Subject: Magazine rack for our cottages

Hello,

We furnish holiday cottages and small inns, and need a wooden magazine rack that stands on the floor beside an armchair and is carried by a handle. We would take about 300 a year, delivered assembled.

It has to hold a pile of A4 magazines 100 mm thick, standing on their long edges with their tops in view, and also broadsheet newspapers folded to 375 x 300 mm. It often stands between two chairs, so people must be able to reach in from both sides. Guests also want somewhere on it to put a 90 mm mug, and a mug set down anywhere on that spot must not tip the rack.

The gap between our chairs allows 600 mm of length and 240 mm of depth, and the rack should be no taller than 500 mm. Empty, it should weigh no more than 4.5 kg, because the cleaners move it daily. People will fill it with books, so it must stand and be carried with 20 kg inside.

The floors are old boards and flagstones, not flat. The rooms are damp when empty and dry when the heating is on, and our last racks split within two winters. The furniture is dark country style: please make it walnut brown, with no metal showing.

We can pay up to £70 each. The work will go to a small joinery with two people at the bench. They have no money for tooling beyond simple jigs, and the smallest router cutter they use on boards is 4 mm.

Regards,
Helen

---

**What the rack has to hold and survive**

- Paper: a 100 mm pile of A4 (210 mm high on its long edge) and a newspaper 375 mm long and 300 mm high.
- Load: 20 kg is 196 N. With half as much again in hand, I use 300 N on the floor of the rack. Lifted, the rack's own weight of about 36 N brings the handle to 340 N.
- A bad lift: 340 N at the handle's edge, beside one end.
- Damp and dry rooms: I allow a 4% swing in moisture. Pine moves about 0.28% across its grain for each 1%, so 1.1% in all. Along the grain it hardly moves.

**Where the load runs**

| Layout | Result within 240 mm of depth |
|---|---|
| Centre board with a hand hole, a bay on each side | Three 20 mm boards leave two bays of 90 mm at best; neither takes the 100 mm pile, and a 20 mm edge holds no mug |
| Box with separate uprights for the handle | The lifted load crosses one more joint at each end |
| Two tall end boards, with the trough and handle between them | One undivided trough, open from both sides; each end is foot and upright in one |

I take the third. The ends stand 455 mm apart, which leaves 40 mm for fingers at each end of a newspaper. The sides lean outward by 8°, so the trough is about 112 mm wide at its floor and 160 mm at the top.

The floor's upper face is 44 mm above the ground and the sides end at about 213 mm. An A4 magazine reaches 254 mm, so 40 mm shows. The handle's underside is at 394 mm. That is 350 mm above the floor, enough for the 300 mm newspaper, and leaves a 180 mm opening over each side.

**A handle that holds a mug**

A 30 mm round bar is better to grip, but a mug cannot stand on it, and a separate shelf means another board and its joints. I use one flat board, 134 mm wide and 18 mm thick.

Its width has an upper limit. Its edge is 67 mm from the centreline, and the feet touch the ground out to about 70 mm. A weight set anywhere on the board therefore stays inside the feet.

A hand cannot close round a 134 mm board, and 24 kg can slip from a hold at its long edges. Two finger slots, each 200 x 30 mm, therefore leave a strip 30 mm wide between them, with room for two hands and edges rounded to 4 mm. The strip lies at mid-span, and over 120 mm of flat board stays whole at each end for the mug.

Lifted at mid-span, the bending moment is 340 x 455 / 4 = 38,700 N mm. The whole board would see only 5.3 MPa. The strip has a section modulus of about 1,500 mm³, so even if it took the whole moment alone it would see 26 MPa. One of the 22 mm rims outside the slots, at 1,100 mm³, would see 35 MPa. Clear pine bears about 60 MPa in a damp room.

**Joints that let the sides swell**

| Joint, 1,800 a year | Verdict |
|---|---|
| Screws | Metal shows, or needs plugs |
| Glued housings alone | Glue holds poorly on end grain, and a 190 mm side that swells by 2 mm fights the upright grain of the end |
| Wedged through tenons | Too much hand fitting for two people |
| Dry housings with wooden pegs | Housings locate the boards; pegs hold them |

I choose pegs, two in each joint and twelve in all. Each has a 7.9 mm shank that passes through 14 mm of end board and goes about 31 mm into the board behind.

The lower peg of each side joint is glued into both boards. The upper one, 112 mm higher, is glued into the side only and slides in a slot in the end. Movement between the two is 1.1% of 112 = 1.2 mm; the 10.5 mm slot gives the shank 2.6 mm in all. The peg's 13 mm head covers the slot and holds the end on, which a plain dowel could not do. A side fitted at its driest can swell 1.7 mm (1.1% of 155) above its lower peg and 0.4 mm (1.1% of 35) below it, so the housing leaves 2 mm above the side and 0.5 mm below.

The handle needs no slot. Its width and the end's width both lie across the grain and move together.

With the load spread evenly, each lower side peg carries 300 / 4 = 75 N. In a bad lift, one pair of handle pegs takes 340 N, or 170 N each: 170 / 45 mm² = 3.8 MPa in shear. The same lift twists the joint by 340 x 67 mm = 22.8 N m. Pegs 32 mm apart would see about 710 N each if they took that alone, so a 52 mm wide tongue on the handle sits in a housing and shares it.

**The narrow neck**

The ends have a round head, a neck and wide shoulders, for the country look. The neck is 42 mm wide. The twist of 22.8 N m over 20 x 42² / 6 = 5,880 mm³ gives about 4 MPa along the grain, which is why the grain must run upright.

**A floor that neither jams nor splits**

The floor spans the short way between grooves in the sides. A thin pine board with lengthwise grain would bend across its grain there, so I use 9 mm plywood. Sheets sold as 9 mm run from 8.3 to 9.5 mm, so the long edges are rebated to 6 mm for a 6.5 mm groove. The floor is not glued, and has about 1 mm of play all round, because the ends shrink and draw the sides together.

**Materials and making at 300 a year**

Oak at 0.7 kg per litre would bring the rack to about 5.0 kg, over the limit, and costs more. Stained pine meets both the weight and the colour.

| Piece | Count | Material | Process | What it asks of the shape |
|---|---|---|---|---|
| End | 2 | Pine, edge-glued panel | Router: housings, bores and outline from the inner face, then turned over to round the outer edges | Both ends alike; inside corners of at least R2 |
| Side | 2 | Pine | Sawn, edges rounded, grooved on a wedge, bored in a jig | Square ends; a groove that runs right through |
| Handle | 1 | Clear pine | Sawn, routed from both faces, bored in a jig | Drilled reliefs at the tongues' roots; finger slots with round ends |
| Floor | 1 | Plywood | Sawn, edges rebated on the router | Edge thickness set from the table |
| Peg | 12 | Beech | Turned from rod; flutes and facets routed | A short, stiff shape |

All are stained walnut and varnished as single pieces, with bores and shanks left bare for glue. Timber, plywood, glue, stain and varnish are bought; there is no hardware.

**Putting it together**

1. Lay one end down with its inner face up. Stand both sides and the handle dry in its housings.
2. Slide the floor down the grooves.
3. Put on the second end, which shuts the floor in, and cramp lengthwise.
4. Glue and drive the pegs until their heads seat, keeping the four slots dry. The lower side pegs go first and set the sides' height.
5. Stand the rack on a flat table and twist out any rocking before the glue sets.

**Check against the brief**

| Target | Verdict |
|---|---|
| 600 x 240 x 500 mm | Met: 515 over the pegs, 214 at the shoulders, 440 high |
| 4.5 kg empty | Met: 6.6 l of pine at 0.5 kg/l, with 0.35 kg of plywood and pegs, is 3.7 kg |
| 100 mm pile, tops in view | Met: 112 mm at the floor; 40 mm shows |
| Newspaper 375 x 300 mm | Met: 455 mm long, 350 mm high |
| Reach from both sides | Met: 180 mm opening on each |
| 90 mm mug, no tipping | Met: 134 mm board, whole for over 120 mm at each end, its edges inside the feet; on a sloping floor the rack's own 36 N outweighs the mug |
| 20 kg, standing and carried | Standing, met: 300 N gives under 2 MPa in the floor (300 x 112 / 8 over 453 x 6² / 6) and in the lower side pegs (75 / 45), where plywood and beech bear over 10. Stresses in a straight lift are low enough, at most 26 MPa in the strip between the finger slots, where clear pine bears about 60; the twist of a lift at the handle's edge is to be tested |
| Damp and dry rooms | Allowed for by slots, housings and floor play: the housing leaves 2 mm above a side and 0.5 mm below, where 1.7 and 0.4 mm are needed; it is still to be tested over a heating season, as are the slots, whose 1.3 mm each way barely exceeds the 1.2 mm needed |
| Uneven floors | Missed: 11 mm arches clear humps under the ends, but four feet can still rock; one must become a nylon screw foot that reaches as far out as the toe does now, with travel up and down to suit the cottages' floors, at the cost of a bought part and of a turn by hand whenever the cleaners set the rack down on another spot. Still to be worked out are that travel, from floors measured in the cottages, and the thread's hold in the toe, where the side's housing starts about 22 mm above the ground and leaves 14 mm of the end's thickness. The model has no such foot, and must not be released without it |
| Walnut brown, no metal | Met: every piece is stained walnut, and only wooden pegs and glue hold them |
| 300 a year, small joinery, delivered assembled | Tooling met: only simple jigs and holders are needed, and no cutter under 4 mm for the boards; the pegs' flutes take a 2 mm one. Assembly met: the rack is glued up at the joinery. Pace not shown: 300 a year is six racks and 72 pegs a week, and the bench hours for one rack must be timed |
| £70 | Not costed; pine, the plywood floor, like sides, like ends and the lack of hardware serve it, but materials, bench hours and the screw foot must be priced before release |

Weak spots:

- The end has only 4.85 mm of wood outside each side's housing. A hard outward push on a side could split it if the pegs did not share the load. This stays open until such a push has been tried; if the wood splits, the ends must grow wider outside the housings, for which the 240 mm depth leaves 13 mm on each side.
- Headed pegs cost more work than bought dowels.

design.py (build123d, millimetres) builds the pieces and their assembly, and ends with product, the parts list, where each made piece names the folder of its shop programs. Its other words: joins: how the copies of a body hold; order: each copy with the way it comes from, and how far; carries: the load of its use; yearly: how many are made in a year; spec: the ratings, loads, sizes and flows of such a product.

FILE: design.py
"""Pegged pine magazine rack: two shaped ends, two splayed sides, a floor and a flat handle."""
from math import cos, radians, sin, sqrt, tan

from build123d import *


# Boards
BOARD_T = 20
SPAN = 455  # between the ends; A4 magazines lie on their long edge
EDGE_R = 2
LEAN = 8  # of the sides, and of the ends' straight edges

# End
HEIGHT = 440
HEAD_ARCS = ((60, 15), (22, 60), (90, 30))  # radius and angle of crown, brow and cheek
NECK_W = 42
NECK_Z = 360
SWEEP_R = 110
SWEEP_ANGLE = 47  # then straight on to the shoulder
FOOT_W = 150
ARCH_W = 124
ARCH_H = 11
CORNER_R = 5
TAPER_R = 4  # the long straight edges are rounded more
NICK_R = 2  # the crease under the head keeps the radius of the smallest cutter
HOUSING_DEPTH = 6  # for the sides and the handle's tongues
HOUSING_FIT = 0.3  # over the varnished board
SWELL = 1.85  # room above each side, which moves across its grain; the fit adds 0.15
SWELL_BELOW = 0.35  # the same below its lower edge
SLOT_L = 10.5  # under the head of each upper side peg, which moves with the side
SLOT_W = 8.2  # close, so that the peg shares the side's outward thrust with the housing

# Side
SIDE_W = 190
SIDE_Z = 24  # middle of the lower edge
SIDE_INSET = 5
SIDE_PEGS = (35, 147)  # from the lower edge
GROOVE_AT = 16  # from the lower edge
GROOVE_DEPTH = 7

# Floor
FLOOR_T = 9
FLOOR_EDGE_T = 6  # the long edges are rebated to size, since EN 315 lets the sheet run from 8.3 to 9.5
REBATE_W = 9
FLOOR_FIT = 0.5  # in the groove's width, so that the varnished floor slides in
FLOOR_PLAY = 1  # at each edge; the ends shrink and draw the sides together

# Handle
HANDLE_W = 134  # as far behind the heads as before them
HANDLE_T = 18
HANDLE_Z = 403
HANDLE_PEGS = (-16, 16)
FINGER_L = 200  # two slots, long enough for two hands; the board stays whole at each end for a mug
FINGER_W = 30
GRIP_W = 30  # the strip between the slots
GRIP_R = 4  # the slots' edges are rounded more
TONGUE_W = 52
TONGUE_L = 5.5  # short of the housing's bottom, so that the shoulders close
RELIEF_D = 4  # clears the cutter's radius from the tongue's roots
NOSE_CUT = 4  # back from each corner, along its diagonal
FACET_CUT = 11  # the same, on the upper and lower faces
FACET_ANGLE = 30  # on the pegs too

# Peg
PEG_D = 13
PEG_PROUD = 10
PEG_FACETS = 3
PEG_TIP = 1  # from the axis to each facet
BORE_D = 8
BORE_DEPTH = 36  # in the sides and the handle; 5 are left under the peg for spare glue
SINK_D = 10  # leads the peg into that bore
GLUE_GAP = 0.1
SHANK_L = 45
SHANK_CHAMFER = 1
FLUTE_W = 2  # two flutes let air and glue out of the bore
FLUTE_DEPTH = 1
FLUTE_STOP = 0.5  # short of the shoulder

SIDE_L = SPAN + 2 * HOUSING_DEPTH
HANDLE_L = SPAN + 2 * TONGUE_L
SHANK_D = BORE_D - GLUE_GAP
GROOVE_W = FLOOR_EDGE_T + FLOOR_FIT
SWEEP_Y = NECK_W / 2 + SWEEP_R * (1 - cos(radians(SWEEP_ANGLE)))
SWEEP_Z = NECK_Z - SWEEP_R * sin(radians(SWEEP_ANGLE))
SHOULDER_Z = (SWEEP_Y - FOOT_W / 2 + SWEEP_Z * tan(radians(SWEEP_ANGLE))) / (tan(radians(SWEEP_ANGLE)) + tan(radians(LEAN)))


def edge_y(z):
    """Half the end's width at height z, below the shoulder."""
    return FOOT_W / 2 + z * tan(radians(LEAN))


SIDE_Y = edge_y(SIDE_Z) - (SIDE_INSET + BOARD_T / 2) / cos(radians(LEAN))


def on_side(up, inward=0):
    """(y, z) of a point of the back side: up from its lower edge, inward from its middle plane."""
    s, c = sin(radians(LEAN)), cos(radians(LEAN))
    return SIDE_Y + up * s - inward * c, SIDE_Z + up * c + inward * s


def on_end(up):
    """Where the front and the back side meet an end, so far up from their lower edges."""
    y, z = on_side(up)
    return [Pos(way * y, z) * Rot(0, 0, -way * LEAN) for way in (-1, 1)]


GROOVE_Y, GROOVE_Z = on_side(GROOVE_AT, BOARD_T / 2)
FLOOR_W = round(2 * (GROOVE_Y + GROOVE_DEPTH - FLOOR_PLAY))
FLOOR_L = SPAN - 2 * FLOOR_PLAY
FLOOR_Z = GROOVE_Z - GROOVE_W / 2 + FLOOR_EDGE_T - FLOOR_T / 2
# The six bores of an end: front side, back side, handle
END_BORES = [(way * y, z) for way in (-1, 1) for y, z in map(on_side, SIDE_PEGS)] + [(y, HANDLE_Z) for y in HANDLE_PEGS]
SLOTS = on_end(SIDE_PEGS[1])
# Place, width and height of an end's three housings
HOUSINGS = [(place, BOARD_T + HOUSING_FIT, SIDE_W + SWELL + SWELL_BELOW + HOUSING_FIT)
            for place in on_end((SIDE_W + SWELL - SWELL_BELOW) / 2)]
HOUSINGS += [(Pos(0, HANDLE_Z), TONGUE_W + HOUSING_FIT, HANDLE_T + HOUSING_FIT)]
HOUSING_R = EDGE_R + HOUSING_FIT / 2
RELIEFS = [(i * (SPAN + RELIEF_D / sqrt(2)) / 2, j * (TONGUE_W + RELIEF_D / sqrt(2)) / 2) for i in (-1, 1) for j in (-i, i)]


def end_outline():
    toe, shoulder, neck = (FOOT_W / 2, 0), (edge_y(SHOULDER_Z), SHOULDER_Z), (NECK_W / 2, NECK_Z)
    with BuildSketch() as outline:
        with BuildLine():
            Polyline((ARCH_W / 2, 0), toe, shoulder, (SWEEP_Y, SWEEP_Z))
            JernArc(neck, (0, -1), SWEEP_R, SWEEP_ANGLE)
            point, heading = (0, HEIGHT), (1, 0)
            for radius, angle in HEAD_ARCS:
                arc = JernArc(point, heading, radius, -angle)
                point, heading = arc @ 1, arc % 1
            TangentArc(point, neck, tangent=heading)
            mirror(about=Plane.YZ)
            ThreePointArc((-ARCH_W / 2, 0), (0, ARCH_H), (ARCH_W / 2, 0))
        make_face()
        fillet(outline.vertices().filter_by_position(Axis.Y, -1, SHOULDER_Z + 1), CORNER_R)
    return outline.face()


def make_end():
    """Grain upright, inner face up."""
    outline = end_outline()
    with BuildPart() as taper:
        with BuildSketch():
            Polygon((-edge_y(0), 0), (edge_y(0), 0), (edge_y(HEIGHT), HEIGHT), (-edge_y(HEIGHT), HEIGHT), align=None)
        extrude(amount=BOARD_T / 2, both=True)
        fillet(taper.edges().group_by(SortBy.LENGTH)[-1], TAPER_R)
    with BuildPart() as end:
        extrude(outline, BOARD_T / 2, both=True)
        fillet(end.edges().filter_by(Axis.Z).filter_by_position(Axis.Y, NECK_Z - 1, NECK_Z + 1), NICK_R)
        fillet(end.faces().filter_by(Plane.XY).edges(), EDGE_R)
        add(taper, mode=Mode.INTERSECT)
        # The housings set the boards in line with the bores
        with BuildSketch(Plane.XY.offset(BOARD_T / 2)):
            for place, width, height in HOUSINGS:
                with Locations(place):
                    RectangleRounded(width, height, HOUSING_R)
        extrude(amount=-HOUSING_DEPTH, mode=Mode.SUBTRACT)
        with Locations(*END_BORES):
            Hole(BORE_D / 2)
        with BuildSketch():
            with Locations(*SLOTS):
                SlotOverall(SLOT_L, SLOT_W, rotation=90)
        extrude(amount=BOARD_T / 2, both=True, mode=Mode.SUBTRACT)
    return end.part


def end_faces(length, places):
    """Where the bores enter both end faces of a side or the handle."""
    return [Plane((way * length / 2, y, 0), z_dir=(way, 0, 0)) for way in (-1, 1) for y in places]


def make_side():
    """Lower edge at y = 0, inner face up."""
    with BuildPart() as side:
        with BuildSketch(Plane.YZ):
            RectangleRounded(SIDE_W, BOARD_T, EDGE_R, align=(Align.MIN, Align.CENTER))
            # The groove is slanted, so that the floor lies level
            with Locations((GROOVE_AT, BOARD_T / 2)):
                Rectangle(GROOVE_W, 2 * GROOVE_DEPTH, rotation=LEAN, mode=Mode.SUBTRACT)
        extrude(amount=SIDE_L / 2, both=True)
        with Locations(*end_faces(SIDE_L, SIDE_PEGS)):
            CounterSinkHole(BORE_D / 2, SINK_D / 2, BORE_DEPTH, 90)
    return side.part


def make_handle():
    land = HANDLE_T / 2 - (FACET_CUT - NOSE_CUT) * tan(radians(FACET_ANGLE))
    diagonals = [Plane((i * SPAN / 2, j * HANDLE_W / 2, 0), x_dir=(-i, -j, 0), z_dir=(-j, i, 0)) for i in (-1, 1) for j in (-1, 1)]
    with BuildPart() as handle:
        with BuildSketch():
            Rectangle(SPAN, HANDLE_W)
            Rectangle(HANDLE_L, TONGUE_W)
        extrude(amount=HANDLE_T / 2, both=True)
        # Rounded all round, but for the tips of the tongues
        rims = handle.faces().filter_by(Plane.XY).edges()
        fillet(rims.filter_by_position(Axis.X, 1 - HANDLE_L / 2, HANDLE_L / 2 - 1), EDGE_R)
        # Hands close round the strip between two finger slots
        with BuildSketch():
            with Locations((0, -(GRIP_W + FINGER_W) / 2), (0, (GRIP_W + FINGER_W) / 2)):
                SlotOverall(FINGER_L, FINGER_W)
        extrude(amount=HANDLE_T / 2, both=True, mode=Mode.SUBTRACT)
        reach_x, reach_y = FINGER_L / 2 + 1, GRIP_W / 2 + FINGER_W + 1
        rims = handle.faces().filter_by(Plane.XY).edges().filter_by_position(Axis.X, -reach_x, reach_x)
        fillet(rims.filter_by_position(Axis.Y, -reach_y, reach_y), GRIP_R)
        with Locations(*RELIEFS):
            Hole(RELIEF_D / 2)
        # Each corner is cut back, with a facet above and below
        with BuildSketch(*diagonals):
            Polygon((0, -HANDLE_T / 2), (FACET_CUT, -HANDLE_T / 2), (NOSE_CUT, -land), (NOSE_CUT, land),
                    (FACET_CUT, HANDLE_T / 2), (0, HANDLE_T / 2), align=None)
        extrude(amount=FACET_CUT, both=True, mode=Mode.SUBTRACT)
        with Locations(*end_faces(HANDLE_L, HANDLE_PEGS)):
            CounterSinkHole(BORE_D / 2, SINK_D / 2, BORE_DEPTH, 90)
    return handle.part


def make_floor():
    """Rebated from below."""
    # Floats in the grooves of the sides
    with BuildPart() as floor:
        with BuildSketch(Plane.YZ):
            Rectangle(FLOOR_W, FLOOR_T)
            with Locations((-FLOOR_W / 2, -FLOOR_T / 2), (FLOOR_W / 2, -FLOOR_T / 2)):
                Rectangle(2 * REBATE_W, 2 * (FLOOR_T - FLOOR_EDGE_T), mode=Mode.SUBTRACT)
        extrude(amount=FLOOR_L / 2, both=True)
    return floor.part


def make_peg():
    """The shoulder, at z = 0, seats on the end board."""
    with BuildPart() as peg:
        with BuildSketch(Plane.XZ):
            Rectangle(PEG_D / 2, PEG_PROUD, align=Align.MIN)
            Rectangle(SHANK_D / 2, SHANK_L, align=(Align.MIN, Align.MAX))
        revolve(axis=Axis.Z)
        chamfer(peg.edges().filter_by(GeomType.CIRCLE).sort_by(Axis.Z)[0], SHANK_CHAMFER)
        with BuildSketch(*(Plane.XZ.rotated((0, 0, turn)).offset(SHANK_D / 2 - FLUTE_DEPTH) for turn in (0, 180))):
            with Locations((0, -SHANK_L - FLUTE_STOP)):
                SlotOverall(2 * SHANK_L, FLUTE_W, rotation=90)
        extrude(amount=FLUTE_DEPTH, mode=Mode.SUBTRACT)
        # The head is cut to a blunt point
        for turn in range(0, 360, 360 // PEG_FACETS):
            split(bisect_by=Plane(Rot(0, 0, turn) * Pos(PEG_TIP, 0, PEG_PROUD) * Rot(0, FACET_ANGLE, 0)), keep=Keep.BOTTOM)
    return peg.part


if __name__ == "__main__":
    end, side, peg = make_end(), make_side(), make_peg()
    left = Location(Plane.YZ.offset(-(SPAN + BOARD_T) / 2))
    back = Pos(0, SIDE_Y, SIDE_Z) * Rot(90 - LEAN, 0, 0)
    assembly = Compound(children=[
        left * end,  # End-1
        Rot(0, 0, 180) * left * end,  # End-2
        Rot(0, 0, 180) * back * side,  # Side-1
        back * side,  # Side-2
        Pos(0, 0, FLOOR_Z) * make_floor(),  # Floor-1
        Pos(0, 0, HANDLE_Z) * make_handle(),  # Handle-1
        *[Pos(way * (SPAN / 2 + BOARD_T), y, z) * Rot(0, way * 90, 0) * peg for way in (-1, 1) for y, z in END_BORES],  # Peg
    ])

PEGS = [f"Peg-{n}" for n in range(1, 2 * len(END_BORES) + 1)]
# What each peg is glued into; an upper side peg slides dry in the end's varnished slot, and holds the end by its head
GLUED = [boards for upright in ("End-1", "End-2") for boards in (
    (upright, "Side-1"), ("Side-1",), (upright, "Side-2"), ("Side-2",), (upright, "Handle-1"), (upright, "Handle-1"))]
STAIN = "walnut"

product = {
    "name": "Wooden magazine rack",
    "yearly": 300,
    "pieces": {
        "End": {"folder": "end", "material": "pine", "finish": STAIN},
        "Side": {"folder": "side", "material": "pine", "finish": STAIN},
        "Floor": {"folder": "floor", "material": "plywood", "finish": STAIN},
        "Handle": {"folder": "handle", "material": "pine", "finish": STAIN},
        "Peg": {"folder": "peg", "material": "beech", "finish": STAIN},
    },
    # The floor is not glued: it lies in the grooves, shut in by the sides and ends
    "joins": [[name, board, "glue"] for name, boards in zip(PEGS, GLUED) for board in boards],
    "order": [
        {"put": ["End-1"]},
        {"put": ["Side-1", "Side-2", "Handle-1"], "from": [1, 0, 0], "travel": 40},  # they stand dry in the housings
        {"put": ["Floor-1"], "from": [1, 0, 0], "travel": SPAN + 10},
        {"put": ["End-2"], "from": [1, 0, 0], "travel": 40},  # cramped lengthwise until the pegs' glue has set
        {"put": PEGS[:6], "from": [-1, 0, 0], "travel": SHANK_L + 10},
        {"put": PEGS[6:], "from": [1, 0, 0], "travel": SHANK_L + 10},
    ],
    "carries": [{"on": ["Floor-1"], "newtons": 300}],
    "spec": {
        "size": [500, 220, HEIGHT],  # nominal; the pegs stand out beyond the length
        "grams": 3700,
        # The rack and its full load, lifted
        "loads": [{"on": "Handle-1", "newtons": 340, "way": [0, 0, 1], "at": [0, 0, HANDLE_Z - HANDLE_T / 2]}],
    },
}
